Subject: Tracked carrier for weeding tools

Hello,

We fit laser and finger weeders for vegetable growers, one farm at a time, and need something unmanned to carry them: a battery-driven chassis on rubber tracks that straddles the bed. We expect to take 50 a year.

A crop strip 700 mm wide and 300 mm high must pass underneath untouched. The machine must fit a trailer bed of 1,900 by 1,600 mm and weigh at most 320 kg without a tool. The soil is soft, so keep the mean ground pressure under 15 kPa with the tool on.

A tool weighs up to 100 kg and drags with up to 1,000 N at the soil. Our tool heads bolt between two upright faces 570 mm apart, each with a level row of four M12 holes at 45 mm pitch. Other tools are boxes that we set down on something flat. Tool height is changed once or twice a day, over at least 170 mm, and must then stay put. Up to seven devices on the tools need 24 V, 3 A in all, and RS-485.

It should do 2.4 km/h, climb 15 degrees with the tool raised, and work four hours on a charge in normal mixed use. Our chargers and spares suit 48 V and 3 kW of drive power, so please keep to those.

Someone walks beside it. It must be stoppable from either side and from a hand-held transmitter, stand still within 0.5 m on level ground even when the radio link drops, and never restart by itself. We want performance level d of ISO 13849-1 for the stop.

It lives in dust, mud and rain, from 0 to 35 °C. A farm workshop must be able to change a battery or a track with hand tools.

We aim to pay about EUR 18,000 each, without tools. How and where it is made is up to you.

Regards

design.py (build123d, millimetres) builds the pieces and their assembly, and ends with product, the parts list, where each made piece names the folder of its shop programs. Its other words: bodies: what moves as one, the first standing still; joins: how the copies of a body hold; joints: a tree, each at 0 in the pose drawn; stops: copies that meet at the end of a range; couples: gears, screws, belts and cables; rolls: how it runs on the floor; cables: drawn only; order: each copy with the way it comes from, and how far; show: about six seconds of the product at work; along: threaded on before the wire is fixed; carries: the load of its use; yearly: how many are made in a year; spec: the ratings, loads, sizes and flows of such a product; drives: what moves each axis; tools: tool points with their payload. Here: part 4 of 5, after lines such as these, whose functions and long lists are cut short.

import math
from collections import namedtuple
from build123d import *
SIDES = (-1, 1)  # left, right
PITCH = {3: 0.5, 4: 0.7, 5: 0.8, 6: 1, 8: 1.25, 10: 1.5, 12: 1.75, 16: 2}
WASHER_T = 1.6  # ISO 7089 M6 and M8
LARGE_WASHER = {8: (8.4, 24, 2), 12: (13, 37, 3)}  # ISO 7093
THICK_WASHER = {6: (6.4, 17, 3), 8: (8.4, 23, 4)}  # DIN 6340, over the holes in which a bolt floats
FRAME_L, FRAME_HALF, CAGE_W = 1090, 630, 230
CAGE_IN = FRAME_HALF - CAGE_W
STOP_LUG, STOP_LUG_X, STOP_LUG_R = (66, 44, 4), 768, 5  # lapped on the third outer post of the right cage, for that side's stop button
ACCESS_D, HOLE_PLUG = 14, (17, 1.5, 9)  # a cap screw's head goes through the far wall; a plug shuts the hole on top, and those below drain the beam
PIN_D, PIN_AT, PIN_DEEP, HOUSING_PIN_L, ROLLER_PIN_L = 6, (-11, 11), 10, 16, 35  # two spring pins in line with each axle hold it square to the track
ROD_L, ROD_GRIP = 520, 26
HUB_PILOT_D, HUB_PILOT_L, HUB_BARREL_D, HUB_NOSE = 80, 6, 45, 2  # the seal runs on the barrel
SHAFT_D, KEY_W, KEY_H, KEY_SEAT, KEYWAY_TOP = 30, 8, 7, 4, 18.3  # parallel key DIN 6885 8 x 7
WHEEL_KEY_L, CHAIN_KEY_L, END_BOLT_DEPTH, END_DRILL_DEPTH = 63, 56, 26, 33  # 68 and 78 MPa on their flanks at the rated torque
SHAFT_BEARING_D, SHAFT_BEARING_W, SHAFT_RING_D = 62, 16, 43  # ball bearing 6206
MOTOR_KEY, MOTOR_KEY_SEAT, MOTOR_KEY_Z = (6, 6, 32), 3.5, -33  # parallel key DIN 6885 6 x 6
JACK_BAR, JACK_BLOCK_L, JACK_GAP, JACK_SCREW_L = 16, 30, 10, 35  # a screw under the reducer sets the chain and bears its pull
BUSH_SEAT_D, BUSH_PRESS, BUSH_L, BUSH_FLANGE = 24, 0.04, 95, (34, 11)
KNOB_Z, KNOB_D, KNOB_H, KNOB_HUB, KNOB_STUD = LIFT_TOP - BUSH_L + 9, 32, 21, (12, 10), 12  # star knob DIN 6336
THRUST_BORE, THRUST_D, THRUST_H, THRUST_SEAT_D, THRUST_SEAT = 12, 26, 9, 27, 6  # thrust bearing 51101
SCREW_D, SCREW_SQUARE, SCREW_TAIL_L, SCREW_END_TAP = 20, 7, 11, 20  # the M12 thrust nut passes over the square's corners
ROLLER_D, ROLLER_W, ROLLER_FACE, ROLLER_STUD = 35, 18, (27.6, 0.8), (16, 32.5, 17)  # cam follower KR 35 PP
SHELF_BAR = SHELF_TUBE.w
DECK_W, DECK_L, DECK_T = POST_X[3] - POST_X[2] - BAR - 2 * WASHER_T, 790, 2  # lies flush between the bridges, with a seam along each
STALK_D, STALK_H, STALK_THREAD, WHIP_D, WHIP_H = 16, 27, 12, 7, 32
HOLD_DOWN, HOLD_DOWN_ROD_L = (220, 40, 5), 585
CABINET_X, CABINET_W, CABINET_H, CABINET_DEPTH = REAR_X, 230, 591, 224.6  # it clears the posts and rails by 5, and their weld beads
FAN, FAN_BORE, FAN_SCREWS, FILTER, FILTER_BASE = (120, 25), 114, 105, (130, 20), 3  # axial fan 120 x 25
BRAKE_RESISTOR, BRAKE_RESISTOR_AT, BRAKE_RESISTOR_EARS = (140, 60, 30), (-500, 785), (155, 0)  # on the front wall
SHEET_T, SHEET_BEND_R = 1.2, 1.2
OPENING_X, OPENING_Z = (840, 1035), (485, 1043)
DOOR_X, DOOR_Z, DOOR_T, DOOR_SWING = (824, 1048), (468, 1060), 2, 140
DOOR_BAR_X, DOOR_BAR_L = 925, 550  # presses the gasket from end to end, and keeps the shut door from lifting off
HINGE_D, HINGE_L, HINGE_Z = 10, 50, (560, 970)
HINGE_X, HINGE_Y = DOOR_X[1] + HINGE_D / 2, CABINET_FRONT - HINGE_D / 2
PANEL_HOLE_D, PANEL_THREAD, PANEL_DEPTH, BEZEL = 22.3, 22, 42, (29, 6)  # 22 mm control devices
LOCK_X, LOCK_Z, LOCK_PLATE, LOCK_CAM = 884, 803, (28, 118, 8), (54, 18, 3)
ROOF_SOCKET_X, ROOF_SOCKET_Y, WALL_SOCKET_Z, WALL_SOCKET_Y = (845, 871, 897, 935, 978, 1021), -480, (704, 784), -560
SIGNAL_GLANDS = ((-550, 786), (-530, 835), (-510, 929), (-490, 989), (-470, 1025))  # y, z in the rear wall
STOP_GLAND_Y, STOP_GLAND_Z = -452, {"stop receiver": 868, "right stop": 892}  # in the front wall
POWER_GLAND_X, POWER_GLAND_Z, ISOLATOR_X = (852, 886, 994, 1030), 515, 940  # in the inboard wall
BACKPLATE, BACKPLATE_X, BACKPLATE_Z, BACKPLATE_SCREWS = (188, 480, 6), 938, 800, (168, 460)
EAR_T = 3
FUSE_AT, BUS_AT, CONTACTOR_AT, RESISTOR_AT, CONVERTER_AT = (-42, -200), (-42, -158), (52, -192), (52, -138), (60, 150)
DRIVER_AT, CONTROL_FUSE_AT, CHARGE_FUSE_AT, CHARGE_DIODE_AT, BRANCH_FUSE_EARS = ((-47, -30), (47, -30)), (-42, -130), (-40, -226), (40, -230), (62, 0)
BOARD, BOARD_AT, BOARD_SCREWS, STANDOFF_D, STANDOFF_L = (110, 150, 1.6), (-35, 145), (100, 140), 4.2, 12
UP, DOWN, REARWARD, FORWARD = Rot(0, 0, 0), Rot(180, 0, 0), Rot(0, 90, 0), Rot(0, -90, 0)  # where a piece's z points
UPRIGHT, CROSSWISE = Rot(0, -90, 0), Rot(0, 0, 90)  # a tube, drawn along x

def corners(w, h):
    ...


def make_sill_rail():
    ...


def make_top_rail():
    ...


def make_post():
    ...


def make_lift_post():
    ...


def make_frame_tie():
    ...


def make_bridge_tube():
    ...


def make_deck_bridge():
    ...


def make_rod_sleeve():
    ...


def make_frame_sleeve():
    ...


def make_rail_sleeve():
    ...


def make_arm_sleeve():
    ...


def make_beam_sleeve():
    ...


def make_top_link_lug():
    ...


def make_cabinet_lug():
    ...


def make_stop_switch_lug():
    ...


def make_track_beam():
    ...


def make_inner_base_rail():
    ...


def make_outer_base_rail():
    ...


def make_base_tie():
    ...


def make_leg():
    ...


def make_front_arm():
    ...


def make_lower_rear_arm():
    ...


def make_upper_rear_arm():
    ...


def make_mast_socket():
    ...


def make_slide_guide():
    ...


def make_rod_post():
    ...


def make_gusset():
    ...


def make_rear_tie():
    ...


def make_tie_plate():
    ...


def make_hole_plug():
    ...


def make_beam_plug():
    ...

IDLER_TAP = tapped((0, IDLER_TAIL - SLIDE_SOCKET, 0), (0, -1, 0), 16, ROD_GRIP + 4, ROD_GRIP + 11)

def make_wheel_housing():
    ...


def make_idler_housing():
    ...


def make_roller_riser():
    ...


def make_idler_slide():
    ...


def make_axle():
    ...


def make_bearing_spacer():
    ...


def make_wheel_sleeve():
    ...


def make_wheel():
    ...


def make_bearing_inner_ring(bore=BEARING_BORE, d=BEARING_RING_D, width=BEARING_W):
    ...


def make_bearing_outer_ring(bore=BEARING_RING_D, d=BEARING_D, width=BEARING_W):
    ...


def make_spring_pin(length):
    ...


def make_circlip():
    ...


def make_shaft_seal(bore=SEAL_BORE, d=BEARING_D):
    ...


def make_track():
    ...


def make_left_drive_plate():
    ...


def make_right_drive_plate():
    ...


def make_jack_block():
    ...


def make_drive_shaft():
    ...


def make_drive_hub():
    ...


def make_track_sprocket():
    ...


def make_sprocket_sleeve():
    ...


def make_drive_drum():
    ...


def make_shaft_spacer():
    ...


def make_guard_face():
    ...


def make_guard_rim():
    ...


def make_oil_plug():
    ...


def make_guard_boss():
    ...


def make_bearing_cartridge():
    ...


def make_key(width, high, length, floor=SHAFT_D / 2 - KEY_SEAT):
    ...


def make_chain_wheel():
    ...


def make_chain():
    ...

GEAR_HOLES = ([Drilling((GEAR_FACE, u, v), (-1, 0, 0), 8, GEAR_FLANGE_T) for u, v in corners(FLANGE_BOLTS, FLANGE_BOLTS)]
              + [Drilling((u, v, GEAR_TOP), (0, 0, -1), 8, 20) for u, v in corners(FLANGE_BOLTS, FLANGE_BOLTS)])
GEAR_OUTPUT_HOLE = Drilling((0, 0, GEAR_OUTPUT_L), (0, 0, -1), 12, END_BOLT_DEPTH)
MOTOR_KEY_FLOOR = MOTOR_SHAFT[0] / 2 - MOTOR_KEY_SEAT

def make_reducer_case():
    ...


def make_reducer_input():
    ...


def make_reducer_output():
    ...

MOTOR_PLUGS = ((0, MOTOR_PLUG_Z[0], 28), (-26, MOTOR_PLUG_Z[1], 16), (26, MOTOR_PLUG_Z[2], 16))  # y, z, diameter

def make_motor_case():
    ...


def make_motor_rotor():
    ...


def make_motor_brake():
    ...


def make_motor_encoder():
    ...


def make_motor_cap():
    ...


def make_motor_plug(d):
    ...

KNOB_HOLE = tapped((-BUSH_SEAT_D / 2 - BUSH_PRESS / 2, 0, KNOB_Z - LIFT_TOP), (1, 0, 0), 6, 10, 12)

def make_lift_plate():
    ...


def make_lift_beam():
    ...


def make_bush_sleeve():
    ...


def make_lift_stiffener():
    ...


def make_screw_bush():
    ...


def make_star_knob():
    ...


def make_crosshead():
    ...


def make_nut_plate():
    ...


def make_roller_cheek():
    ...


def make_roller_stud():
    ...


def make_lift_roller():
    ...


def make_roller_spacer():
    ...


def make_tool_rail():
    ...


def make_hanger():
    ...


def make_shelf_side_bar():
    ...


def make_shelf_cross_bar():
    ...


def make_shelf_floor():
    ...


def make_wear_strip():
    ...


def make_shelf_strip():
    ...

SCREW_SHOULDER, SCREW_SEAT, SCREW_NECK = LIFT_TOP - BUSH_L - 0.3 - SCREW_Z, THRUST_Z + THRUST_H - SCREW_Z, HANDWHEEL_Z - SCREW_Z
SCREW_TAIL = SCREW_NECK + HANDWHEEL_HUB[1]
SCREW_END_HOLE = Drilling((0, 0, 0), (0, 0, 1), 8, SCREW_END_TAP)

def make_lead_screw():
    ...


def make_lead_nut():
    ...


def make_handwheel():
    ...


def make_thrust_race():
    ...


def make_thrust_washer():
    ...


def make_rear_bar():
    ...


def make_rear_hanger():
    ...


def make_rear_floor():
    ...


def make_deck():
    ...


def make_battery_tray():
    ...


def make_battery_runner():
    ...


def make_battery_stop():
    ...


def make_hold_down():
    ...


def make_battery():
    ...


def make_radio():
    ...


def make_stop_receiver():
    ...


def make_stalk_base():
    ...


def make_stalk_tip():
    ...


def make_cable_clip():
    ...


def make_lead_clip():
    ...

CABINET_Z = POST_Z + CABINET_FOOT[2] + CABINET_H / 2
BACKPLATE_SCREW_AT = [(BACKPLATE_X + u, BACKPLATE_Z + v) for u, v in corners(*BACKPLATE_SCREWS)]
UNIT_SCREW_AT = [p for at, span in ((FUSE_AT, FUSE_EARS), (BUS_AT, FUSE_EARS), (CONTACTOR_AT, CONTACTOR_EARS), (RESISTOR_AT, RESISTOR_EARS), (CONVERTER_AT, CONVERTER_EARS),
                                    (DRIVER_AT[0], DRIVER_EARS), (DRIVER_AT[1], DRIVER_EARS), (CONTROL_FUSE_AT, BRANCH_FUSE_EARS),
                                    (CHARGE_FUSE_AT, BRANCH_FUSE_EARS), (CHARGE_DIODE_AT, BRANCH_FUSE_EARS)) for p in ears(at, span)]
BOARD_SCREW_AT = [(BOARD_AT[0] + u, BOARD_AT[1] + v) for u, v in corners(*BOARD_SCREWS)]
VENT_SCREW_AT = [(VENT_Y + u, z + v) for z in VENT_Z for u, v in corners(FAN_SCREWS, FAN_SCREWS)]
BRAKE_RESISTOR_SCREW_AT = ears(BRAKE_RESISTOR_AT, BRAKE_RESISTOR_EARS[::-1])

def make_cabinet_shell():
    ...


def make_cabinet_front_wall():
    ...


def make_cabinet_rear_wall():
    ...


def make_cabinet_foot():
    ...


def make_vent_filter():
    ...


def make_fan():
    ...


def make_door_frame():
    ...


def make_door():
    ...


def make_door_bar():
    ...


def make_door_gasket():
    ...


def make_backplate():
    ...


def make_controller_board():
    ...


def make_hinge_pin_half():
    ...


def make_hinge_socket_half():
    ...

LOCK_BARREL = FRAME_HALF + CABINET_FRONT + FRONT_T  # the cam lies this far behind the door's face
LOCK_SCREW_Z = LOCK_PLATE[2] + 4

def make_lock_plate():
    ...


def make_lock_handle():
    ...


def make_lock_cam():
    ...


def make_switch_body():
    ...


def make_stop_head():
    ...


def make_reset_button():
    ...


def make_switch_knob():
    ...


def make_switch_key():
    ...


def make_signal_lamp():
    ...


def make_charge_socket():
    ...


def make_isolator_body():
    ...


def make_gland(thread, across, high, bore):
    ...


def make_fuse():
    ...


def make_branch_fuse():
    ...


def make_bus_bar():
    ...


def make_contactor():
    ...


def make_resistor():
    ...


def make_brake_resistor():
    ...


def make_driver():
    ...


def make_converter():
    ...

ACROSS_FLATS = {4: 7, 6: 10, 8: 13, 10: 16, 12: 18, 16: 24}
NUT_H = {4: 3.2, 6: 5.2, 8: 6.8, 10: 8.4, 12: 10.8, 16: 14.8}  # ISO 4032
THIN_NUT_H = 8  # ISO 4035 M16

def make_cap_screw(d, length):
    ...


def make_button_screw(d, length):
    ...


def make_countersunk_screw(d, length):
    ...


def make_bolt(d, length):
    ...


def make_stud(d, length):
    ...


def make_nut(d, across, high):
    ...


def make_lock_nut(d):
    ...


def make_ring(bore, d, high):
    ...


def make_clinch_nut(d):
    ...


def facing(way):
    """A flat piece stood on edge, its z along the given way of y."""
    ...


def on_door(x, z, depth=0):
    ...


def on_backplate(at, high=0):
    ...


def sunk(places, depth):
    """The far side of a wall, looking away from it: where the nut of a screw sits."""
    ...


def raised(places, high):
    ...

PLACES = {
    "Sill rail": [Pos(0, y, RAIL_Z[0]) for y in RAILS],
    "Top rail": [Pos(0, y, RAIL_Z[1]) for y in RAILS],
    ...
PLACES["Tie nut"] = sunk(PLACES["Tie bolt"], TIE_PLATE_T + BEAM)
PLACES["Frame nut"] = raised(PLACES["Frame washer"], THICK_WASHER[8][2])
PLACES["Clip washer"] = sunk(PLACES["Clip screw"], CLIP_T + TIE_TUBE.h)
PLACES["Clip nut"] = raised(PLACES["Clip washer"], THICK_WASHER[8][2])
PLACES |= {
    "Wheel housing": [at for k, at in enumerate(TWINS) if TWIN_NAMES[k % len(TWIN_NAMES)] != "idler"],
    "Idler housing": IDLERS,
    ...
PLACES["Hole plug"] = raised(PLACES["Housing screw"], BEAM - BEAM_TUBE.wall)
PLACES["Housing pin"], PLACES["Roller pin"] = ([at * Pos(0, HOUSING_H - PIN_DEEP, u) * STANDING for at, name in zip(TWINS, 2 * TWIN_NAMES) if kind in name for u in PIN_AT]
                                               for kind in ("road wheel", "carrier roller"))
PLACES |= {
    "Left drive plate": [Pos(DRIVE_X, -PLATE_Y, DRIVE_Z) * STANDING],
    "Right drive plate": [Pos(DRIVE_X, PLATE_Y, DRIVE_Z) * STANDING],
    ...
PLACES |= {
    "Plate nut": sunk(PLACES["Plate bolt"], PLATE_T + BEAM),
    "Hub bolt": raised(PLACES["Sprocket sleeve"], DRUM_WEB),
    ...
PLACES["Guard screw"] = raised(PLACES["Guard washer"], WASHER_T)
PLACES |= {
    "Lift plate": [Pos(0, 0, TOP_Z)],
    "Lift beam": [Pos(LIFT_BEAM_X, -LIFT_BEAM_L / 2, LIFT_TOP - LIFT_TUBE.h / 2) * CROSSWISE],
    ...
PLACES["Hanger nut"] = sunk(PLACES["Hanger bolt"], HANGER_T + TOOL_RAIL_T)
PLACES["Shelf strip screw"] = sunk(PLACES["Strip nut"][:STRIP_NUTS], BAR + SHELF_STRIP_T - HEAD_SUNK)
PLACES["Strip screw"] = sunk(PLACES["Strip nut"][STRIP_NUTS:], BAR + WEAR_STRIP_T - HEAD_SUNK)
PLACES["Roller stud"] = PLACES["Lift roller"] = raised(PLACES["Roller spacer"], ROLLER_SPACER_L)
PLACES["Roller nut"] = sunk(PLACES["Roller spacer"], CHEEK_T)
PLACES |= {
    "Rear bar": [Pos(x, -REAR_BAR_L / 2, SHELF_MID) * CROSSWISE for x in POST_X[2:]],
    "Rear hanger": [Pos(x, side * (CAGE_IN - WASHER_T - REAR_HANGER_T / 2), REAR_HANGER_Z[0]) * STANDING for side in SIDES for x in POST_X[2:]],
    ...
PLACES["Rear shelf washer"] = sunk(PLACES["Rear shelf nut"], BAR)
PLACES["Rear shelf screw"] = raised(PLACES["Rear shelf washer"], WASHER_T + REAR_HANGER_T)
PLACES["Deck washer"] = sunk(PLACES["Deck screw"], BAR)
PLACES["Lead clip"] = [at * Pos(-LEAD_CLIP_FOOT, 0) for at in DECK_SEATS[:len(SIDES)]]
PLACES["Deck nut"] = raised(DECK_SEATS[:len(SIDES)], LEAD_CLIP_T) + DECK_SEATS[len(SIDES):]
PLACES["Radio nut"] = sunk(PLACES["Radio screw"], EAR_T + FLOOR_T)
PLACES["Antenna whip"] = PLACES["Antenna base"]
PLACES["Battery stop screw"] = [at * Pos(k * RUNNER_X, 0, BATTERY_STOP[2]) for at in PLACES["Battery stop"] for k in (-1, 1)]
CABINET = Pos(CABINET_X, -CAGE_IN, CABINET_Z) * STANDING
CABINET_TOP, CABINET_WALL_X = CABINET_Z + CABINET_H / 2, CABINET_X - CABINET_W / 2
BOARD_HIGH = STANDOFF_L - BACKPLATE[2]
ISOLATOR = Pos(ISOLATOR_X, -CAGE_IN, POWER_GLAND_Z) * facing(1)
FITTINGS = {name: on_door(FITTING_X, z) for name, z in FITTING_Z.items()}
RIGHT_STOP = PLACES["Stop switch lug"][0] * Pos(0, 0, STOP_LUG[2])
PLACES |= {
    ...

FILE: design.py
    "Brake resistor": [Pos(CABINET_WALL_X + SHEET_T, *BRAKE_RESISTOR_AT) * REARWARD],
    "Fan screw": [Pos(CABINET_WALL_X - FILTER_BASE, y, z) * FORWARD for y, z in VENT_SCREW_AT[:4]],
    "Wall screw": ([Pos(CABINET_WALL_X - FILTER_BASE, y, z) * FORWARD for y, z in VENT_SCREW_AT[4:]]
                   + [Pos(CABINET_WALL_X + SHEET_T + EAR_T, y, z) * REARWARD for y, z in BRAKE_RESISTOR_SCREW_AT]),
    "Door gasket": raised([CABINET], CABINET_DEPTH),
    "Door": raised([CABINET], CAGE_W - DOOR_T),
    "Door bar": [Pos(DOOR_BAR_X, DOOR_T + SHELF_BAR / 2 - FRAME_HALF, (sum(OPENING_Z) - DOOR_BAR_L) / 2) * UPRIGHT],
    "Hinge pin half": [Pos(HINGE_X, HINGE_Y, z) for z in HINGE_Z],
    "Hinge socket half": [Pos(HINGE_X, HINGE_Y, z) for z in HINGE_Z],
    "Lock plate": [on_door(LOCK_X, LOCK_Z)],
    "Lock handle": [on_door(LOCK_X, LOCK_Z)],
    "Lock cam": [on_door(LOCK_X, LOCK_Z, LOCK_BARREL)],
    "Lock screw": [on_door(LOCK_X, LOCK_Z, -LOCK_SCREW_Z)],
    "Stop switch": [FITTINGS["stop"]],
    "Stop head": [FITTINGS["stop"]],
    "Right stop switch": [RIGHT_STOP],
    "Right stop head": [RIGHT_STOP],
    "Signal lamp": [FITTINGS["lamp"]],
    "Charge socket": [FITTINGS["charge"]],
    "Reset switch": [FITTINGS["reset"]],
    "Reset button": [FITTINGS["reset"]],
    "Mode switch": [FITTINGS["mode"]],
    "Mode knob": [FITTINGS["mode"]],
    "Key switch": [FITTINGS["key"]],
    "Key": [FITTINGS["key"]],
    "Isolator": [ISOLATOR],
    "Isolator knob": raised([ISOLATOR], 12 - SHEET_T),
    "Panel nut M22": sunk([on_door(LOCK_X, LOCK_Z), *FITTINGS.values()], DOOR_T) + [ISOLATOR] + sunk([RIGHT_STOP], STOP_LUG[2]),
    "Tool socket": ([Pos(x, ROOF_SOCKET_Y, CABINET_TOP) for x in ROOF_SOCKET_X]
                    + [Pos(CABINET_WALL_X, WALL_SOCKET_Y, z) * FORWARD for z in WALL_SOCKET_Z]),
    "Signal gland": ([Pos(CABINET_X + CABINET_W / 2, y, z) * REARWARD for y, z in SIGNAL_GLANDS]
                     + [Pos(CABINET_WALL_X, STOP_GLAND_Y, z) * FORWARD for z in STOP_GLAND_Z.values()]),
    "Battery gland": [Pos(x, -CAGE_IN, POWER_GLAND_Z) * facing(1) for x in POWER_GLAND_X[:2]],
    "Power gland": [Pos(x, -CAGE_IN, POWER_GLAND_Z) * facing(1) for x in POWER_GLAND_X[2:]],
    "Backplate nut": [Pos(x, -CAGE_IN, z) * facing(1) for x, z in BACKPLATE_SCREW_AT],
    "Backplate": [on_backplate((0, 0))],
    "Backplate screw": [on_backplate(at) for at in corners(*BACKPLATE_SCREWS)],
    "Fuse": [on_backplate(FUSE_AT)],
    "Control fuse": [on_backplate(CONTROL_FUSE_AT)],
    "Charge fuse": [on_backplate(CHARGE_FUSE_AT)],
    "Charge diode": [on_backplate(CHARGE_DIODE_AT)],
    "Bus bar": [on_backplate(BUS_AT)],
    "Contactor": [on_backplate(CONTACTOR_AT)],
    "Precharge resistor": [on_backplate(RESISTOR_AT)],
    "Servo driver": [on_backplate(at) for at in DRIVER_AT],
    "Converter": [on_backplate(CONVERTER_AT)],
    "Unit screw": [on_backplate(at, EAR_T) for at in UNIT_SCREW_AT],
    "Standoff": [on_backplate(at, -BACKPLATE[2]) for at in BOARD_SCREW_AT],
    "Controller board": [on_backplate(BOARD_AT, BOARD_HIGH)],
    "Board screw": [on_backplate(at, BOARD_HIGH + BOARD[2]) for at in BOARD_SCREW_AT],
}
PLACES["Socket cap"] = PLACES["Tool socket"]
PLACES["Fan"] = sunk(PLACES["Vent filter"][:1], SHEET_T)
PLACES["Wall nut"] = sunk(PLACES["Fan screw"], FILTER_BASE + SHEET_T + FAN[1]) + sunk(PLACES["Wall screw"], FILTER_BASE + SHEET_T)
PLACES["Panel nut M12"] = sunk(PLACES["Antenna base"], DECK_T) + sunk(PLACES["Tool socket"] + PLACES["Signal gland"], SHEET_T)
PLACES["Panel nut M20"] = sunk(PLACES["Battery gland"] + PLACES["Power gland"], SHEET_T)


def placed(name, piece):
    return [at * piece for at in PLACES[name]]


if __name__ == "__main__":
    assembly = Compound(children=[
        *placed("Sill rail", make_sill_rail()),  # Sill rail
        *placed("Top rail", make_top_rail()),  # Top rail
        *placed("Post", make_post()),  # Post
        *placed("Lift post", make_lift_post()),  # Lift post
        *placed("Frame tie", make_frame_tie()),  # Frame tie
        *placed("Bridge tube", make_bridge_tube()),  # Bridge tube
        *placed("Deck bridge", make_deck_bridge()),  # Deck bridge
        *placed("Frame sleeve", make_frame_sleeve()),  # Frame sleeve
        *placed("Rail sleeve", make_rail_sleeve()),  # Rail sleeve
        *placed("Arm sleeve", make_arm_sleeve()),  # Arm sleeve
        *placed("Top link lug", make_top_link_lug()),  # Top link lug
        *placed("Cabinet lug", make_cabinet_lug()),  # Cabinet lug
        *placed("Stop switch lug", make_stop_switch_lug()),  # Stop switch lug
        *placed("Frame bolt", make_cap_screw(8, 90)),  # Frame bolt
        *placed("Frame washer", make_ring(*THICK_WASHER[8])),  # Frame washer
        *placed("Frame nut", make_lock_nut(8)),  # Frame nut
        *placed("Track beam", make_track_beam()),  # Track beam
        *placed("Beam sleeve", make_beam_sleeve()),  # Beam sleeve
        *placed("Beam plug", make_beam_plug()),  # Beam plug
        *placed("Hole plug", make_hole_plug()),  # Hole plug
        *placed("Inner base rail", make_inner_base_rail()),  # Inner base rail
        *placed("Outer base rail", make_outer_base_rail()),  # Outer base rail
        *placed("Base tie", make_base_tie()),  # Base tie
        *placed("Leg", make_leg()),  # Leg
        *placed("Front arm", make_front_arm()),  # Front arm
        *placed("Lower rear arm", make_lower_rear_arm()),  # Lower rear arm
        *placed("Upper rear arm", make_upper_rear_arm()),  # Upper rear arm
        *placed("Mast socket", make_mast_socket()),  # Mast socket
        *placed("Slide guide", make_slide_guide()),  # Slide guide
        *placed("Rod post", make_rod_post()),  # Rod post
        *placed("Rod sleeve", make_rod_sleeve()),  # Rod sleeve
        *placed("Gusset", make_gusset()),  # Gusset
        *placed("Rear tie", make_rear_tie()),  # Rear tie
        *placed("Tie plate", make_tie_plate()),  # Tie plate
        *placed("Tie bolt", make_bolt(10, 65)),  # Tie bolt
        *placed("Tie nut", make_lock_nut(10)),  # Tie nut
        *placed("Cable clip", make_cable_clip()),  # Cable clip
        *placed("Clip screw", make_cap_screw(8, 60)),  # Clip screw
        *placed("Clip washer", make_ring(*THICK_WASHER[8])),  # Clip washer
        *placed("Clip nut", make_lock_nut(8)),  # Clip nut
        *placed("Wheel housing", make_wheel_housing()),  # Wheel housing
        *placed("Idler housing", make_idler_housing()),  # Idler housing
        *placed("Circlip", make_circlip()),  # Circlip
        *placed("Bearing outer ring", make_bearing_outer_ring()),  # Bearing outer ring
        *placed("Bearing inner ring", make_bearing_inner_ring()),  # Bearing inner ring
        *placed("Bearing spacer", make_bearing_spacer()),  # Bearing spacer
        *placed("Shaft seal", make_shaft_seal()),  # Shaft seal
        *placed("Axle", make_axle()),  # Axle
        *placed("Wheel sleeve", make_wheel_sleeve()),  # Wheel sleeve
        *placed("Wheel", make_wheel()),  # Wheel
        *placed("Axle nut", make_lock_nut(12)),  # Axle nut
        *placed("Beam screw", make_button_screw(8, 55)),  # Beam screw
        *placed("Housing screw", make_cap_screw(8, 16)),  # Housing screw
        *placed("Housing pin", make_spring_pin(HOUSING_PIN_L)),  # Housing pin
        *placed("Roller riser", make_roller_riser()),  # Roller riser
        *placed("Roller screw", make_cap_screw(8, 35)),  # Roller screw
        *placed("Roller pin", make_spring_pin(ROLLER_PIN_L)),  # Roller pin
        *placed("Idler slide", make_idler_slide()),  # Idler slide
        *placed("Tension rod", make_stud(16, ROD_L)),  # Tension rod
        *placed("Slide nut", make_nut(16, ACROSS_FLATS[16], NUT_H[16])),  # Slide nut
        *placed("Adjusting nut", make_nut(16, ACROSS_FLATS[16], NUT_H[16])),  # Adjusting nut
        *placed("Tension lock nut", make_nut(16, ACROSS_FLATS[16], THIN_NUT_H)),  # Tension lock nut
        *placed("Rubber track", make_track()),  # Rubber track
        *placed("Left drive plate", make_left_drive_plate()),  # Left drive plate
        *placed("Right drive plate", make_right_drive_plate()),  # Right drive plate
        *placed("Jack block", make_jack_block()),  # Jack block
        *placed("Jack screw", make_cap_screw(8, JACK_SCREW_L)),  # Jack screw
        *placed("Plate bolt", make_bolt(10, 65)),  # Plate bolt
        *placed("Plate nut", make_lock_nut(10)),  # Plate nut
        *placed("Bearing cartridge", make_bearing_cartridge()),  # Bearing cartridge
        *placed("Cartridge bolt", make_bolt(8, 25)),  # Cartridge bolt
        *placed("Shaft bearing outer ring", make_bearing_outer_ring(SHAFT_RING_D, SHAFT_BEARING_D, SHAFT_BEARING_W)),  # Shaft bearing outer ring
        *placed("Shaft bearing inner ring", make_bearing_inner_ring(SHAFT_D, SHAFT_RING_D, SHAFT_BEARING_W)),  # Shaft bearing inner ring
        *placed("Hub seal", make_shaft_seal(HUB_BARREL_D, SHAFT_BEARING_D)),  # Hub seal
        *placed("Shaft spacer", make_shaft_spacer()),  # Shaft spacer
        *placed("Drive shaft", make_drive_shaft()),  # Drive shaft
        *placed("Wheel key", make_key(KEY_W, KEY_H, WHEEL_KEY_L)),  # Wheel key
        *placed("Track sprocket", make_track_sprocket()),  # Track sprocket
        *placed("Sprocket sleeve", make_sprocket_sleeve()),  # Sprocket sleeve
        *placed("Drive hub", make_drive_hub()),  # Drive hub
        *placed("Drive drum", make_drive_drum()),  # Drive drum
        *placed("Hub bolt", make_cap_screw(8, 90)),  # Hub bolt
        *placed("Chain wheel", make_chain_wheel()),  # Chain wheel
        *placed("Chain wheel key", make_key(KEY_W, KEY_H, CHAIN_KEY_L)),  # Chain wheel key
        *placed("End washer", make_ring(*LARGE_WASHER[12])),  # End washer
        *placed("End bolt", make_bolt(12, 25)),  # End bolt
        *placed("Chain", make_chain()),  # Chain
        *placed("Reducer case", make_reducer_case()),  # Reducer case
        *placed("Reducer input", make_reducer_input()),  # Reducer input
        *placed("Reducer output", make_reducer_output()),  # Reducer output
        *placed("Reducer washer", make_ring(8.4, 16, WASHER_T)),  # Reducer washer
        *placed("Reducer screw", make_bolt(8, 25)),  # Reducer screw
        *placed("Motor case", make_motor_case()),  # Motor case
        *placed("Motor rotor", make_motor_rotor()),  # Motor rotor
        *placed("Motor key", make_key(*MOTOR_KEY, MOTOR_KEY_FLOOR)),  # Motor key
        *placed("Motor brake", make_motor_brake()),  # Motor brake
        *placed("Motor encoder", make_motor_encoder()),  # Motor encoder
        *placed("Motor cap", make_motor_cap()),  # Motor cap
        *placed("Motor power plug", make_motor_plug(MOTOR_PLUGS[0][2])),  # Motor power plug
        *placed("Motor signal plug", make_motor_plug(MOTOR_PLUGS[1][2])),  # Motor signal plug
        *placed("Motor screw", make_cap_screw(8, 30)),  # Motor screw
        *placed("Guard rim", make_guard_rim()),  # Guard rim
        *placed("Guard face", make_guard_face()),  # Guard face
        *placed("Guard boss", make_guard_boss()),  # Guard boss
        *placed("Oil plug", make_oil_plug()),  # Oil plug
        *placed("Guard washer", make_ring(6.4, 12, WASHER_T)),  # Guard washer
        *placed("Guard screw", make_button_screw(6, 25)),  # Guard screw
        *placed("Lift plate", make_lift_plate()),  # Lift plate
        *placed("Lift beam", make_lift_beam()),  # Lift beam
        *placed("Bush sleeve", make_bush_sleeve()),  # Bush sleeve
        *placed("Lift stiffener", make_lift_stiffener()),  # Lift stiffener
        *placed("Top screw", make_button_screw(8, 45)),  # Top screw
        *placed("Top nut", make_lock_nut(8)),  # Top nut
        *placed("Screw bush", make_screw_bush()),  # Screw bush
        *placed("Lift lock knob", make_star_knob()),  # Lift lock knob
        *placed("Thrust bearing race", make_thrust_race()),  # Thrust bearing race
        *placed("Thrust bearing washer", make_thrust_washer()),  # Thrust bearing washer
        *placed("Thrust nut", make_lock_nut(12)),  # Thrust nut
        *placed("Lead screw", make_lead_screw()),  # Lead screw
        *placed("Lead nut", make_lead_nut()),  # Lead nut
        *placed("Lead nut screw", make_cap_screw(6, 16)),  # Lead nut screw
        *placed("Handwheel", make_handwheel()),  # Handwheel
        *placed("Handwheel washer", make_ring(6.4, 12, WASHER_T)),  # Handwheel washer
        *placed("Handwheel nut", make_lock_nut(6)),  # Handwheel nut
        *placed("Stop washer", make_ring(*LARGE_WASHER[8])),  # Stop washer
        *placed("Stop bolt", make_bolt(8, 16)),  # Stop bolt
        *placed("Crosshead", make_crosshead()),  # Crosshead
        *placed("Nut plate", make_nut_plate()),  # Nut plate
        *placed("Roller cheek", make_roller_cheek()),  # Roller cheek
        *placed("Roller spacer", make_roller_spacer()),  # Roller spacer
        *placed("Roller stud", make_roller_stud()),  # Roller stud
        *placed("Lift roller", make_lift_roller()),  # Lift roller
        *placed("Roller nut", make_nut(16, ACROSS_FLATS[16], THIN_NUT_H)),  # Roller nut
        *placed("Tool rail", make_tool_rail()),  # Tool rail
        *placed("Shelf side bar", make_shelf_side_bar()),  # Shelf side bar
        *placed("Shelf cross bar", make_shelf_cross_bar()),  # Shelf cross bar
        *placed("Shelf floor", make_shelf_floor()),  # Shelf floor
        *placed("Hanger", make_hanger()),  # Hanger
        *placed("Hanger bolt", make_bolt(12, 35)),  # Hanger bolt
        *placed("Hanger nut", make_lock_nut(12)),  # Hanger nut
        *placed("Wear strip", make_wear_strip()),  # Wear strip
        *placed("Strip screw", make_countersunk_screw(6, 45)),  # Strip screw
        *placed("Shelf strip", make_shelf_strip()),  # Shelf strip
        *placed("Shelf strip screw", make_countersunk_screw(6, 55)),  # Shelf strip screw
        *placed("Strip nut", make_lock_nut(6)),  # Strip nut
        *placed("Rear bar", make_rear_bar()),  # Rear bar
        *placed("Rear hanger", make_rear_hanger()),  # Rear hanger
        *placed("Rear floor", make_rear_floor()),  # Rear floor
        *placed("Rear shelf screw", make_cap_screw(6, 45)),  # Rear shelf screw
        *placed("Rear shelf washer", make_ring(6.4, 12, WASHER_T)),  # Rear shelf washer
        *placed("Rear shelf nut", make_lock_nut(6)),  # Rear shelf nut
        *placed("Radio", make_radio()),  # Radio
        *placed("Stop receiver", make_stop_receiver()),  # Stop receiver
        *placed("Radio screw", make_cap_screw(4, 10)),  # Radio screw
        *placed("Radio nut", make_lock_nut(4)),  # Radio nut
        *placed("Deck", make_deck()),  # Deck
        *placed("Deck screw", make_button_screw(6, 45)),  # Deck screw
        *placed("Deck washer", make_ring(6.4, 12, WASHER_T)),  # Deck washer
        *placed("Deck nut", make_lock_nut(6)),  # Deck nut
        *placed("Lead clip", make_lead_clip()),  # Lead clip
        *placed("Antenna base", make_stalk_base()),  # Antenna base
        *placed("Antenna whip", make_stalk_tip()),  # Antenna whip
        *placed("Battery tray", make_battery_tray()),  # Battery tray
        *placed("Battery runner", make_battery_runner()),  # Battery runner
        *placed("Battery stop", make_battery_stop()),  # Battery stop
        *placed("Battery stop screw", make_cap_screw(6, 12)),  # Battery stop screw
        *placed("Battery", make_battery()),  # Battery
        *placed("Hold-down bar", make_hold_down()),  # Hold-down bar
        *placed("Hold-down rod", make_stud(6, HOLD_DOWN_ROD_L)),  # Hold-down rod
        *placed("Hold-down nut", make_lock_nut(6)),  # Hold-down nut
        *placed("Cabinet shell", make_cabinet_shell()),  # Cabinet shell
        *placed("Cabinet front wall", make_cabinet_front_wall()),  # Cabinet front wall
        *placed("Cabinet rear wall", make_cabinet_rear_wall()),  # Cabinet rear wall
        *placed("Door frame", make_door_frame()),  # Door frame
        *placed("Cabinet foot", make_cabinet_foot()),  # Cabinet foot
        *placed("Lug nut", make_clinch_nut(6)),  # Lug nut
        *placed("Lug washer", make_ring(*THICK_WASHER[6])),  # Lug washer
        *placed("Lug screw", make_cap_screw(6, 16)),  # Lug screw
        *placed("Vent filter", make_vent_filter()),  # Vent filter
        *placed("Fan", make_fan()),  # Fan
        *placed("Brake resistor", make_brake_resistor()),  # Brake resistor
        *placed("Fan screw", make_cap_screw(4, 40)),  # Fan screw
        *placed("Wall screw", make_cap_screw(4, 12)),  # Wall screw
        *placed("Wall nut", make_lock_nut(4)),  # Wall nut
        *placed("Door gasket", make_door_gasket()),  # Door gasket
        *placed("Door", make_door()),  # Door
        *placed("Door bar", make_door_bar()),  # Door bar
        *placed("Hinge pin half", make_hinge_pin_half()),  # Hinge pin half
        *placed("Hinge socket half", make_hinge_socket_half()),  # Hinge socket half
        *placed("Lock plate", make_lock_plate()),  # Lock plate
        *placed("Lock handle", make_lock_handle()),  # Lock handle
        *placed("Lock cam", make_lock_cam()),  # Lock cam
        *placed("Lock screw", make_cap_screw(4, 20)),  # Lock screw
        *placed("Stop switch", make_switch_body()),  # Stop switch
        *placed("Stop head", make_stop_head()),  # Stop head
        *placed("Right stop switch", make_switch_body()),  # Right stop switch
        *placed("Right stop head", make_stop_head()),  # Right stop head
        *placed("Signal lamp", make_signal_lamp()),  # Signal lamp
        *placed("Charge socket", make_charge_socket()),  # Charge socket
        *placed("Reset switch", make_switch_body()),  # Reset switch
        *placed("Reset button", make_reset_button()),  # Reset button
        *placed("Mode switch", make_switch_body()),  # Mode switch
        *placed("Mode knob", make_switch_knob()),  # Mode knob
        *placed("Key switch", make_switch_body()),  # Key switch
        *placed("Key", make_switch_key()),  # Key
        *placed("Isolator", make_isolator_body()),  # Isolator
        *placed("Isolator knob", make_switch_knob()),  # Isolator knob
        *placed("Panel nut M22", make_nut(PANEL_THREAD, 27, 3)),  # Panel nut M22
        *placed("Tool socket", make_stalk_base()),  # Tool socket
        *placed("Socket cap", make_stalk_tip()),  # Socket cap
        *placed("Signal gland", make_gland(12, 15, 22, 5.2)),  # Signal gland
        *placed("Battery gland", make_gland(20, 24, 28, 8.2)),  # Battery gland
        *placed("Power gland", make_gland(20, 24, 28, 12.2)),  # Power gland
        *placed("Panel nut M12", make_nut(12, 15, 2.8)),  # Panel nut M12
        *placed("Panel nut M20", make_nut(20, 24, 3)),  # Panel nut M20
        *placed("Backplate nut", make_clinch_nut(5)),  # Backplate nut
        *placed("Backplate", make_backplate()),  # Backplate
        *placed("Backplate screw", make_cap_screw(5, 10)),  # Backplate screw
        *placed("Fuse", make_fuse()),  # Fuse
        *placed("Control fuse", make_branch_fuse()),  # Control fuse
        *placed("Charge fuse", make_branch_fuse()),  # Charge fuse
        *placed("Charge diode", make_branch_fuse()),  # Charge diode
        *placed("Bus bar", make_bus_bar()),  # Bus bar
        *placed("Contactor", make_contactor()),  # Contactor
        *placed("Precharge resistor", make_resistor()),  # Precharge resistor
        *placed("Servo driver", make_driver()),  # Servo driver
        *placed("Converter", make_converter()),  # Converter
        *placed("Unit screw", make_cap_screw(4, 8)),  # Unit screw
        *placed("Standoff", make_ring(3, STANDOFF_D, STANDOFF_L)),  # Standoff
        *placed("Controller board", make_controller_board()),  # Controller board
        *placed("Board screw", make_cap_screw(3, 6)),  # Board screw
    ])


# ---------------------------------------------------------------- The product

HANDS = ("left", "right")
ABOVE, UNDER, FRONT, REAR, LEFT, RIGHT = [0, 0, 1], [0, 0, -1], [-1, 0, 0], [1, 0, 0], [0, -1, 0], [0, 1, 0]
GREY, BLACK, STEEL, ANODISED = "#3c3e42 paint", "black plastic", "zinc steel", "#242528 anodised"


def every(*names):
    return [f"{name}-{k + 1}" for name in names for k in range(len(PLACES[name]))]


def share(k, shares, *names):
    """The k-th of so many equal shares of each piece's copies."""
    return [copy for name in names for copy in every(name)[k * len(PLACES[name]) // shares:(k + 1) * len(PLACES[name]) // shares]]


def made(material, finish, *names, **more):
    return {name: {"folder": name.lower().replace(" ", "_").replace("-", "_"), "material": material, "finish": finish, **more} for name in names}


def standard(size, *names, finish=STEEL):
    return {name: {"bought": size, "finish": finish} for name in names}

def part(bought, material, finish, grams, **more):
    return {"bought": bought, "material": material, "finish": finish, "grams": grams, **more}


def thread(d, start, end, male=True, pitch=None):
    return {"male": male, "d": d, "pitch": pitch or PITCH[d], "from": [0, 0, start], "to": [0, 0, end]}


def tapped_holes(holes):
    return [{"male": False, "d": hole.d, "pitch": PITCH[hole.d], "from": list(hole.at), "to": list(Vector(hole.at) + Vector(hole.along) * hole.depth)} for hole in holes]


def panel_nut(d, across_flats, high, grams):
    return part(f"thin panel nut M{d}x1.5, hexagon {across_flats}, {high} thick, brass", "brass", "nickel", grams, threads=[thread(d, 0, high, False, 1.5)])


MOTOR = "brushless servo motor 48 V 1.5 kW 38 A, 3000 rpm, 4.8 N m, flange 110, IP65, with 24 V spring brake and 2500-line encoder"
REDUCER = "right-angle planetary gearbox 115, reducer 40 to 1, 260 N m, 520 peak, shaft 30, keyed input 19"
SHAFT_BEARING = "deep groove ball bearing 6206-2RS C3, 30 x 62 x 16"  # the wider clearance, as both rings are tight
CAM_FOLLOWER = "stud-type track roller KR 35 PP, sealed needle bearing, 35 x 18, stud M16x1.5"
LEAD_SCREW = "lead screw Tr20 x 4 with machined end and bronze flange nut"
THRUST_BEARING = "axial ball bearing 51101, bore 12"
HINGE = "weld-on lift-off barrel hinge, 10 across, 50 long"
LOCK = "quarter-turn cabinet lock 22 mm with lever handle and cam"
STOP = "emergency stop switch, 22 mm mount, 32 mm head, twist release, 2 NC"
SEALED_STOP = "sealed emergency stop switch, 22 mm mount, 32 mm head, twist release, 2 NC 24 V 2 A, IP67 front and rear, M12 plug"
RESET = "flush push button, 22 mm mount, momentary, 1 NO"
MODE = "selector switch 22 mm, 2 positions, maintained, 1 NO"
KEY_SWITCH = "key switch, 22 mm mount, maintained, 1 NO, 60 V 6 A"
ISOLATOR_SWITCH = "battery isolator switch 60 V 150 A, 22 mm panel mount"
ANTENNA = "stub antenna, M12 panel mount, with SMA lead"
TOOL_SOCKET = "panel socket M12, 4 poles, 24 V 4 A and RS-485, with sealing cap"
BARREL = [thread(PANEL_THREAD, 0, -14, pitch=1.5)]
STALK = [thread(STALK_THREAD, 0, -10, pitch=1.5)]

PIECES = {
    **made("mild steel S235", GREY, "Sill rail", "Top rail", "Post", "Frame tie", "Bridge tube", "Top link lug", "Track beam", "Inner base rail", "Outer base rail",
           "Base tie", "Leg", "Front arm", "Lower rear arm", "Upper rear arm", "Mast socket", "Slide guide", "Rod post", "Gusset", "Rear tie", "Tie plate",
           "Jack block", "Guard boss", "Crosshead", "Shelf side bar", "Shelf cross bar", "Hanger", "Rear bar", "Rear hanger",
           "Battery tray", "Hold-down bar", "Cabinet lug", "Cabinet foot", "Rod sleeve", "Frame sleeve", "Rail sleeve", "Arm sleeve", "Door bar",
           "Battery runner", "Battery stop", "Deck bridge", "Stop switch lug", "Beam sleeve", "Lift stiffener"),
    **made("structural steel S355", GREY, "Lift post", "Tool rail", "Roller cheek", "Nut plate"),
    **made("structural steel S355", GREY, "Left drive plate", "Right drive plate"),  # the cold-forming grade S355MC, which bends to one thickness
    **made("mild steel S235", "#6b4f1e paint", "Lift plate", "Lift beam", "Bush sleeve"),
    **made("structural steel S355", STEEL, "Idler slide"),
    **made("mild steel S235", STEEL, "Sprocket sleeve"),
    **made("steel DC01", GREY, "Guard rim", "Guard face", "Rear floor", "Cabinet shell", "Cabinet front wall", "Cabinet rear wall", "Door frame", "Door"),
    **made("mild steel S235", "#b9854a paint", "Shelf floor"),
    **made("aluminium 6063-T6", ANODISED, "Wheel housing"),
    **made("aluminium 6061-T6", ANODISED, "Roller riser", "Drive drum", "Bearing cartridge"),
    **made("aluminium 6061-T6", ANODISED, "Idler housing", threads=tapped_holes([IDLER_TAP._replace(d=IDLER_TAP.tap, depth=IDLER_TAP.tap_depth)])),
    **made("aluminium 5052-H32", "#d9892b paint", "Deck"),
    **made("aluminium 5052-H32", "aluminium", "Backplate"),
    **made("steel C45", "blackened steel", "Drive shaft"),
    **made("steel C45", STEEL, "Axle"),
    **made("steel C45", "#242528 paint", "Drive hub"),
    **made("free-cutting steel 11SMnPb30", "bright steel", "Bearing spacer"),
    **made("free-cutting steel 11SMnPb30", STEEL, "Wheel sleeve", "Shaft spacer", "Roller spacer"),
    **made("phosphor bronze", "bronze", "Screw bush", threads=tapped_holes([KNOB_HOLE._replace(d=KNOB_HOLE.tap, depth=(BUSH_SEAT_D - THRUST_BORE) / 2)])),
    **made("PA6", BLACK, "Wheel", "Track sprocket"),
    **made("acetal (POM)", BLACK, "Wear strip", "Shelf strip", "Oil plug"),
    **made("foam", "black rubber", "Door gasket"),
    **made("FR4", "green plastic", "Controller board"),
    # Through bolts have lock nuts; screws and rods in tapped holes go in with medium thread locker.
    **standard("ISO4762 M8x90", "Frame bolt", "Hub bolt"), **standard("ISO4762 M8x35", "Roller screw", "Jack screw"), **standard("ISO4762 M8x30", "Motor screw"),
    **standard("ISO4762 M8x16", "Housing screw"), **standard("ISO7380 M8x55", "Beam screw"),
    **standard("ISO4017 M8x25", "Reducer screw", "Cartridge bolt"),  # a spanner reaches them behind the chain
    **standard("ISO7380 M6x25", "Guard screw"),  # its low head clears the track's edge
    **standard("ISO4762 M8x60", "Clip screw"), **standard("ISO4762 M6x45", "Rear shelf screw"), **standard("ISO4762 M6x16", "Lead nut screw", "Lug screw"),
    **standard("ISO4762 M6x12", "Battery stop screw"), **standard("ISO4762 M4x40", "Fan screw"), **standard("ISO4762 M4x12", "Wall screw"),
    **standard("ISO4762 M5x10", "Backplate screw"), **standard("ISO4762 M4x20", "Lock screw"), **standard("ISO4762 M4x10", "Radio screw"),
    **standard("ISO4762 M4x8", "Unit screw"), **standard("ISO4762 M3x6", "Board screw"),
    **standard("ISO7380 M8x45", "Top screw"), **standard("ISO7380 M6x45", "Deck screw"),
    **standard("ISO10642 M6x45", "Strip screw"), **standard("ISO10642 M6x55", "Shelf strip screw"),
    **standard("ISO4017 M8x16", "Stop bolt"), **standard("ISO4017 M10x65", "Tie bolt", "Plate bolt"),
    **standard("ISO4017 M12x25", "End bolt"), **standard("ISO4017 M12x35", "Hanger bolt"),
    **standard(f"ROD M16x{ROD_L}", "Tension rod"), **standard(f"ROD M6x{HOLD_DOWN_ROD_L}", "Hold-down rod"),
    **standard("ISO10511 M4", "Radio nut", "Wall nut"), **standard("ISO7040 M6", "Strip nut", "Rear shelf nut", "Hold-down nut", "Handwheel nut", "Deck nut"),
    **standard("ISO7040 M8", "Frame nut", "Clip nut", "Top nut"), **standard("ISO7040 M10", "Tie nut", "Plate nut"),
    **standard("ISO7040 M12", "Axle nut", "Thrust nut", "Hanger nut"), **standard("ISO4032 M16", "Slide nut", "Adjusting nut"),
    **standard("ISO4035 M16", "Tension lock nut"), **standard("ISO4035 M16x1.5", "Roller nut"),
    **standard("ISO7089 M6", "Guard washer", "Rear shelf washer", "Handwheel washer", "Deck washer"), **standard("ISO7089 M8", "Reducer washer"),
    **standard("CLINCH M5", "Backplate nut"), **standard("CLINCH M6", "Lug nut"), **standard(f"STANDOFF M3x{STANDOFF_L}", "Standoff"),
    **standard("BEARING 6204", "Bearing outer ring", "Bearing inner ring", finish="bright steel"),
    "Circlip": part("bore circlip DIN 472 47 x 1.75, groove 49.5 x 1.85", "spring steel", "blackened steel", 6.5, flexible=True),
    "Shaft seal": part("rotary shaft seal 30 x 47 x 7, type AS, nbr", "rubber NBR", "black rubber", 15.8),
    "Hub seal": part("rotary shaft seal 45 x 62 x 7, type AS, nbr", "rubber NBR", "black rubber", 17),
    "Housing pin": part(f"slotted spring pin ISO 8752 {PIN_D} x {HOUSING_PIN_L}, heavy duty", "spring steel", "blackened steel", 2.1),
    "Roller pin": part(f"slotted spring pin ISO 8752 {PIN_D} x {ROLLER_PIN_L}, heavy duty", "spring steel", "blackened steel", 4.6),
    "Hole plug": part(f"hole plug {ACCESS_D} mm, flat head {HOLE_PLUG[0]}, panel 0.8 to 3.2", "PA6", BLACK, 0.7),
    "Beam plug": part("tube end plug for tube 40 x 40 x 2.6-4", "LDPE", BLACK, 9),
    "Rubber track": part("rubber track 150 x 60 x 56, aramid cords, inner drive and guide lugs 20 high", "rubber", "#232323 rubber", 7700),
    "Cable clip": part("rubber-lined loop clamp for a 30 mm bundle, M8", "steel", STEEL, 18),
    "Lead clip": part("rubber-lined loop clamp for a 5 mm cable, M6", "steel", STEEL, 6),
    "Shaft bearing outer ring": part(SHAFT_BEARING, "bearing steel 100Cr6", "bright steel", 130),
    "Shaft bearing inner ring": part(SHAFT_BEARING, "bearing steel 100Cr6", "bright steel", 70),
    "Wheel key": part(f"parallel key DIN6885 A 8 x 7 x {WHEEL_KEY_L}, steel C45", "steel C45", "bright steel", 27),
    "Chain wheel key": part(f"parallel key DIN6885 A 8 x 7 x {CHAIN_KEY_L}, steel C45", "steel C45", "bright steel", 24),
    "Chain wheel": part("sprocket 12B-1, 19 teeth, hub 55 x 60, bore 30, keyway 8, hardened teeth", "steel C45", "blackened steel", 1460),
    "Chain": part("roller chain ISO 606 12B-1, 46 links, closed by a connecting link", "steel", "blackened steel", 1010),
    "End washer": part("large or penny washer ISO7093 M12, 37 x 3, zinc steel", "steel", STEEL, 22),
    "Stop washer": part("large or penny washer ISO7093 M8, 24 x 2, zinc steel", "steel", STEEL, 6.2),
    **dict.fromkeys(("Frame washer", "Clip washer"), part("thick hardened washer DIN 6340 M8, 23 x 4, zinc steel", "steel", STEEL, 11.3)),
    "Lug washer": part("thick hardened washer DIN 6340 M6, 17 x 3, zinc steel", "steel", STEEL, 4.6),
    "Reducer case": part(REDUCER, "aluminium and steel", "black paint", 6200, threads=tapped_holes(GEAR_HOLES)),
    "Reducer input": part(REDUCER, "steel", "bright steel", 1000),
    "Reducer output": part(REDUCER, "steel", "bright steel", 3300, threads=tapped_holes([GEAR_OUTPUT_HOLE])),
    "Motor case": part(MOTOR, "aluminium and steel", "black paint", 4200),
    "Motor rotor": part(MOTOR, "steel", "bright steel", 1900),
    "Motor key": part(MOTOR, "steel C45", "bright steel", 9),
    "Motor brake": part(MOTOR, "aluminium and steel", "black paint", 1100),
    "Motor encoder": part(MOTOR, "aluminium", "aluminium", 80),
    "Motor cap": part(MOTOR, "aluminium", "#4a4c50 paint", 90),
    "Motor power plug": part(MOTOR, "zinc", "black paint", 70),
    "Motor signal plug": part(MOTOR, "zinc", "black paint", 30),
    "Thrust bearing race": part(THRUST_BEARING, "bearing steel 100Cr6", "ground steel", 13.6),
    "Thrust bearing washer": part(THRUST_BEARING, "bearing steel 100Cr6", "ground steel", 8.4),
    "Lead screw": part(LEAD_SCREW, "steel C45", "blackened steel", 670,
                       threads=[thread(12, SCREW_SEAT - 1, SCREW_NECK), thread(6, SCREW_TAIL - 1, SCREW_TAIL + SCREW_TAIL_L), *tapped_holes([SCREW_END_HOLE])]),
    "Lead nut": part(LEAD_SCREW, "phosphor bronze", "bronze", 250),
    "Handwheel": part(f"dished handwheel 106 with steel hub and upright handle on a steel pin, square bore {SCREW_SQUARE}", "bakelite", BLACK, 190),
    "Lift lock knob": part("star knob 32, M6x12 stud with brass tip, DIN 6336", "PA6 and steel", BLACK, 14.8, threads=[thread(KNOB_HOLE.tap, 0, -KNOB_STUD)]),
    "Roller stud": part(CAM_FOLLOWER, "bearing steel 100Cr6", "blackened steel", 105,
                        threads=[thread(ROLLER_STUD[0], ROLLER_STUD[2] - ROLLER_STUD[1], -ROLLER_STUD[1], pitch=1.5)]),
    "Lift roller": part(CAM_FOLLOWER, "bearing steel 100Cr6", "blackened steel", 64),
    "Radio": part("radio control receiver with 4G, WiFi and GNSS modem, 24 V 8 W, IP67", "aluminium", "#55585c paint", 650),
    # The stop receiver is sold paired with a hand-held transmitter, which has a latching stop button and stays with the operator
    "Stop receiver": part("safety radio stop receiver, ISO 13849 PL d, 24 V 2.4 W, IP67, two force-guided relay contacts 24 V 2 A that open on the hand-held stop, "
                          "after 0.3 s of link loss and without supply", "PC", "#55585c plastic", 300),
    "Antenna base": part(ANTENNA, "brass", "nickel", 30, threads=STALK),
    "Antenna whip": part(ANTENNA, "TPE", BLACK, 3),
    "Battery": part("LiFePO4 battery pack 51.2 V 80 Ah, 150 A, 250 A peak, IP65, with handle, 125 A fuse, management board, protection and thermistor", "steel", "#2a2b2e paint", 34000),
    "Hinge pin half": part(HINGE, "mild steel S235", GREY, 18.5),
    "Hinge socket half": part(HINGE, "mild steel S235", GREY, 11),
    "Lock plate": part(LOCK, "zinc", "#c9cbcd paint", 110, threads=[thread(PANEL_THREAD, 0, 0.2 - LOCK_BARREL, pitch=1.5)]),
    "Lock handle": part(LOCK, "zinc", "#c9cbcd paint", 90),
    "Lock cam": part(LOCK, "steel", STEEL, 28, threads=[thread(4, -LOCK_CAM[2], 9, False)]),
    "Stop switch": part(STOP, "PA6", BLACK, 45, threads=BARREL),
    "Stop head": part(STOP, "PA6", "#c0281e plastic", 12),
    "Right stop switch": part(SEALED_STOP, "PA6", "#e6b800 plastic", 50, threads=BARREL),
    "Right stop head": part(SEALED_STOP, "PA6", "#c0281e plastic", 12),
    "Signal lamp": part("LED pilot light, 22 mm mount, 24 V 0.5 W, red", "PC", "#c0281e plastic", 20, threads=BARREL),
    "Charge socket": part("charging socket 22 mm with flap, 2 poles, 60 V 25 A, and an interlock contact that the plug opens", "PA6", BLACK, 45, threads=BARREL),
    "Reset switch": part(RESET, "PA6", "#77797c plastic", 35, threads=BARREL),
    "Reset button": part(RESET, "PA6", "#77797c plastic", 4),
    "Mode switch": part(MODE, "PA6", "#77797c plastic", 35, threads=BARREL),
    "Mode knob": part(MODE, "PA6", "#55585c plastic", 7),
    "Key switch": part(KEY_SWITCH, "zinc", "chrome", 55, threads=BARREL),
    "Key": part(KEY_SWITCH, "brass", "nickel", 25),
    "Isolator": part(ISOLATOR_SWITCH, "PA6", BLACK, 190, threads=[thread(PANEL_THREAD, -SHEET_T, 18 - SHEET_T, pitch=1.5)]),
    "Isolator knob": part(ISOLATOR_SWITCH, "PA6", "#c0281e plastic", 7),
    "Tool socket": part(TOOL_SOCKET, "brass", "nickel", 30, threads=STALK),
    "Socket cap": part(TOOL_SOCKET, "TPE", BLACK, 3),
    "Signal gland": part("nylon cable gland M12, for 3 to 6.5 mm, IP68", "PA6", BLACK, 4, threads=[thread(12, 0, -8, pitch=1.5)]),
    **dict.fromkeys(("Battery gland", "Power gland"), part("nylon cable gland M20, for 7 to 13 mm, IP68", "PA6", BLACK, 10, threads=[thread(20, 0, -8, pitch=1.5)])),
    "Panel nut M12": panel_nut(12, 15, 2.8, 1.9),
    "Panel nut M20": panel_nut(20, 24, 3, 4.7),
    "Panel nut M22": panel_nut(PANEL_THREAD, 27, 3, 7),
    "Fuse": part("bolt-down fuse 100 A 80 V in its holder, shrouded M8 studs", "PA6", BLACK, 90),
    "Control fuse": part("slow fuse 5 A 80 V in its holder, M5 studs", "PA6", BLACK, 30),
    "Charge fuse": part("bolt-down fuse 30 A 80 V in its holder, M5 studs", "PA6", BLACK, 30),
    "Charge diode": part("ideal diode module 80 V 30 A, M5 studs", "aluminium", "black paint", 40),
    "Bus bar": part("negative bus bar 150 A, three shrouded M8 studs", "PA6", BLACK, 110),
    "Contactor": part("sealed DC contactor 200 A 80 V, coil 24 V 6 W", "PA6", BLACK, 430),
    "Precharge resistor": part("precharge resistor 100 ohm 50 W, aluminium case", "aluminium", "#c9a227 paint", 32),
    "Brake resistor": part("braking resistor 3.9 ohm 200 W, aluminium case, with thermal switch", "aluminium", "aluminium", 450),
    "Fan": part("axial fan 120 x 120 x 25, 24 V 4 W, 135 m3/h", "PBT-GF30", BLACK, 150),
    "Vent filter": part("louvred air filter for a 120 fan, with mat, IP54", "ABS", "#3c3e42 plastic", 110),
    "Servo driver": part("DC servo driver 24 to 90 V, 40 A, 80 A peak, RS-485, encoder input, 24 V logic supply, safe torque off, brake chopper", "aluminium", "black paint", 750),
    "Converter": part("DC-DC converter 48 V to 24 V, 10 A, fused input", "aluminium", "aluminium", 300),
}


def joined(kind, firsts, seconds):
    """Each of the first copies to the second that it is paired with, or to the only one."""
    return [[a, b, kind] for a, b in zip(firsts, seconds * len(firsts) if len(seconds) == 1 else seconds)]


def put(copies, way=ABOVE, travel=60, **more):
    return {"put": copies, "from": way, "travel": travel, **more}


def group(name, *steps):
    return {"group": name, "steps": list(steps)}


def point(at, x=0, y=0, z=0):
    return [round(v, 3) for v in (at * Pos(x, y, z)).position]


def way_of(at):
    """Where a placed piece's z points."""
    return [round(v, 4) + 0 for v in at.z_axis.direction]


def fitted(copies, travel, turn=UP):
    """A step for each copy, which comes along its own z like a screw, a nut or a bush."""
    return [put([copy], way_of(PLACES[name][int(number) - 1] * turn), travel) for copy in copies for name, number in [copy.rsplit("-", 1)]]


def through_door(copies, travel):
    """A step for each copy that is brought in through the cabinet's opening and then goes along its own z."""
    steps = []
    for step in fitted(copies, travel):
        name, number = step["put"][0].rsplit("-", 1)
        off = Vector(step["from"]) * travel
        x, _, z = PLACES[name][int(number) - 1].position + off
        steps.append({"put": step["put"], "path": [list(off), [round(CABINET_X - x, 1), 0, round(CABINET_Z - z, 1)], [0, -CAGE_W, 0]]})
    return steps


bodies, joins, joints, stops, couples, drives, order = {"frame": []}, [], [], [], [], [], []


def moving(name, kind, on, copies, at, axis, **more):
    bodies[name] = copies
    joints.append({"name": name, "type": kind, "on": on, "moves": name, "at": at, "axis": axis, **more})


# Track frames and the tie between them
for k, (hand, side) in enumerate(zip(HANDS, SIDES)):
    beam, inner, outer, lower, upper, socket, guide, post = share(k, 2, "Track beam", "Inner base rail", "Outer base rail", "Lower rear arm", "Upper rear arm",
                                                                  "Mast socket", "Slide guide", "Rod post")
    arms, legs, ties, gussets = (share(k, 2, name) for name in ("Front arm", "Leg", "Base tie", "Gusset"))
    joins += (joined("weld", [*arms, lower, guide, post, *gussets[2:]], [beam]) + joined("weld", legs, [*arms, lower]) + joined("weld", legs, [inner, inner, upper])
              + joined("weld", [*ties, upper, *gussets[:2]], [inner]) + joined("weld", [*ties, upper], [outer]) + joined("weld", gussets[:2], legs) + [[socket, upper, "weld"]])
    upright, crosswise, seats = every("Rail sleeve")[6 * k:6 * k + 6], share(k, 2, "Arm sleeve", "Rod sleeve"), share(k, 2, "Beam sleeve")
    joins += joined("weld", upright + crosswise, 3 * [inner] + 3 * [outer] + 2 * [inner] + 2 * [lower] + 2 * [upper] + [post]) + joined("weld", seats, [beam])
    order.append(group(f"{hand} track frame", put([beam]), *fitted(seats, 45), put([*arms, lower]), put([*legs, guide, post]), put([inner]), put([*ties, upper]),
                       put([outer]), put([socket]), put(gussets, [0, -side, 0], 40), *fitted(upright + crosswise, 45)))
joins += joined("weld", every("Tie plate") + every("Rail sleeve")[-2:], every("Rear tie"))
order += [group("rear tie", put(every("Rear tie")), put(every("Tie plate"), ABOVE, 100), *fitted(every("Rail sleeve")[-2:], 45)),
          put(["@left track frame"]), put(["@rear tie"], RIGHT), put(["@right track frame"], RIGHT), *fitted(every("Tie bolt"), 70), *fitted(every("Tie nut"), 20),
          put(every("Cable clip")), *fitted(every("Clip screw"), 65), *fitted(every("Clip washer", "Clip nut"), 20)]

# Twin wheels and tensioners
housings, pins = iter(every("Wheel housing")), {"road": iter(every("Housing pin")), "carrier": iter(every("Roller pin"))}
outer_wheels = {hand: [] for hand in HANDS}  # they go on after the track
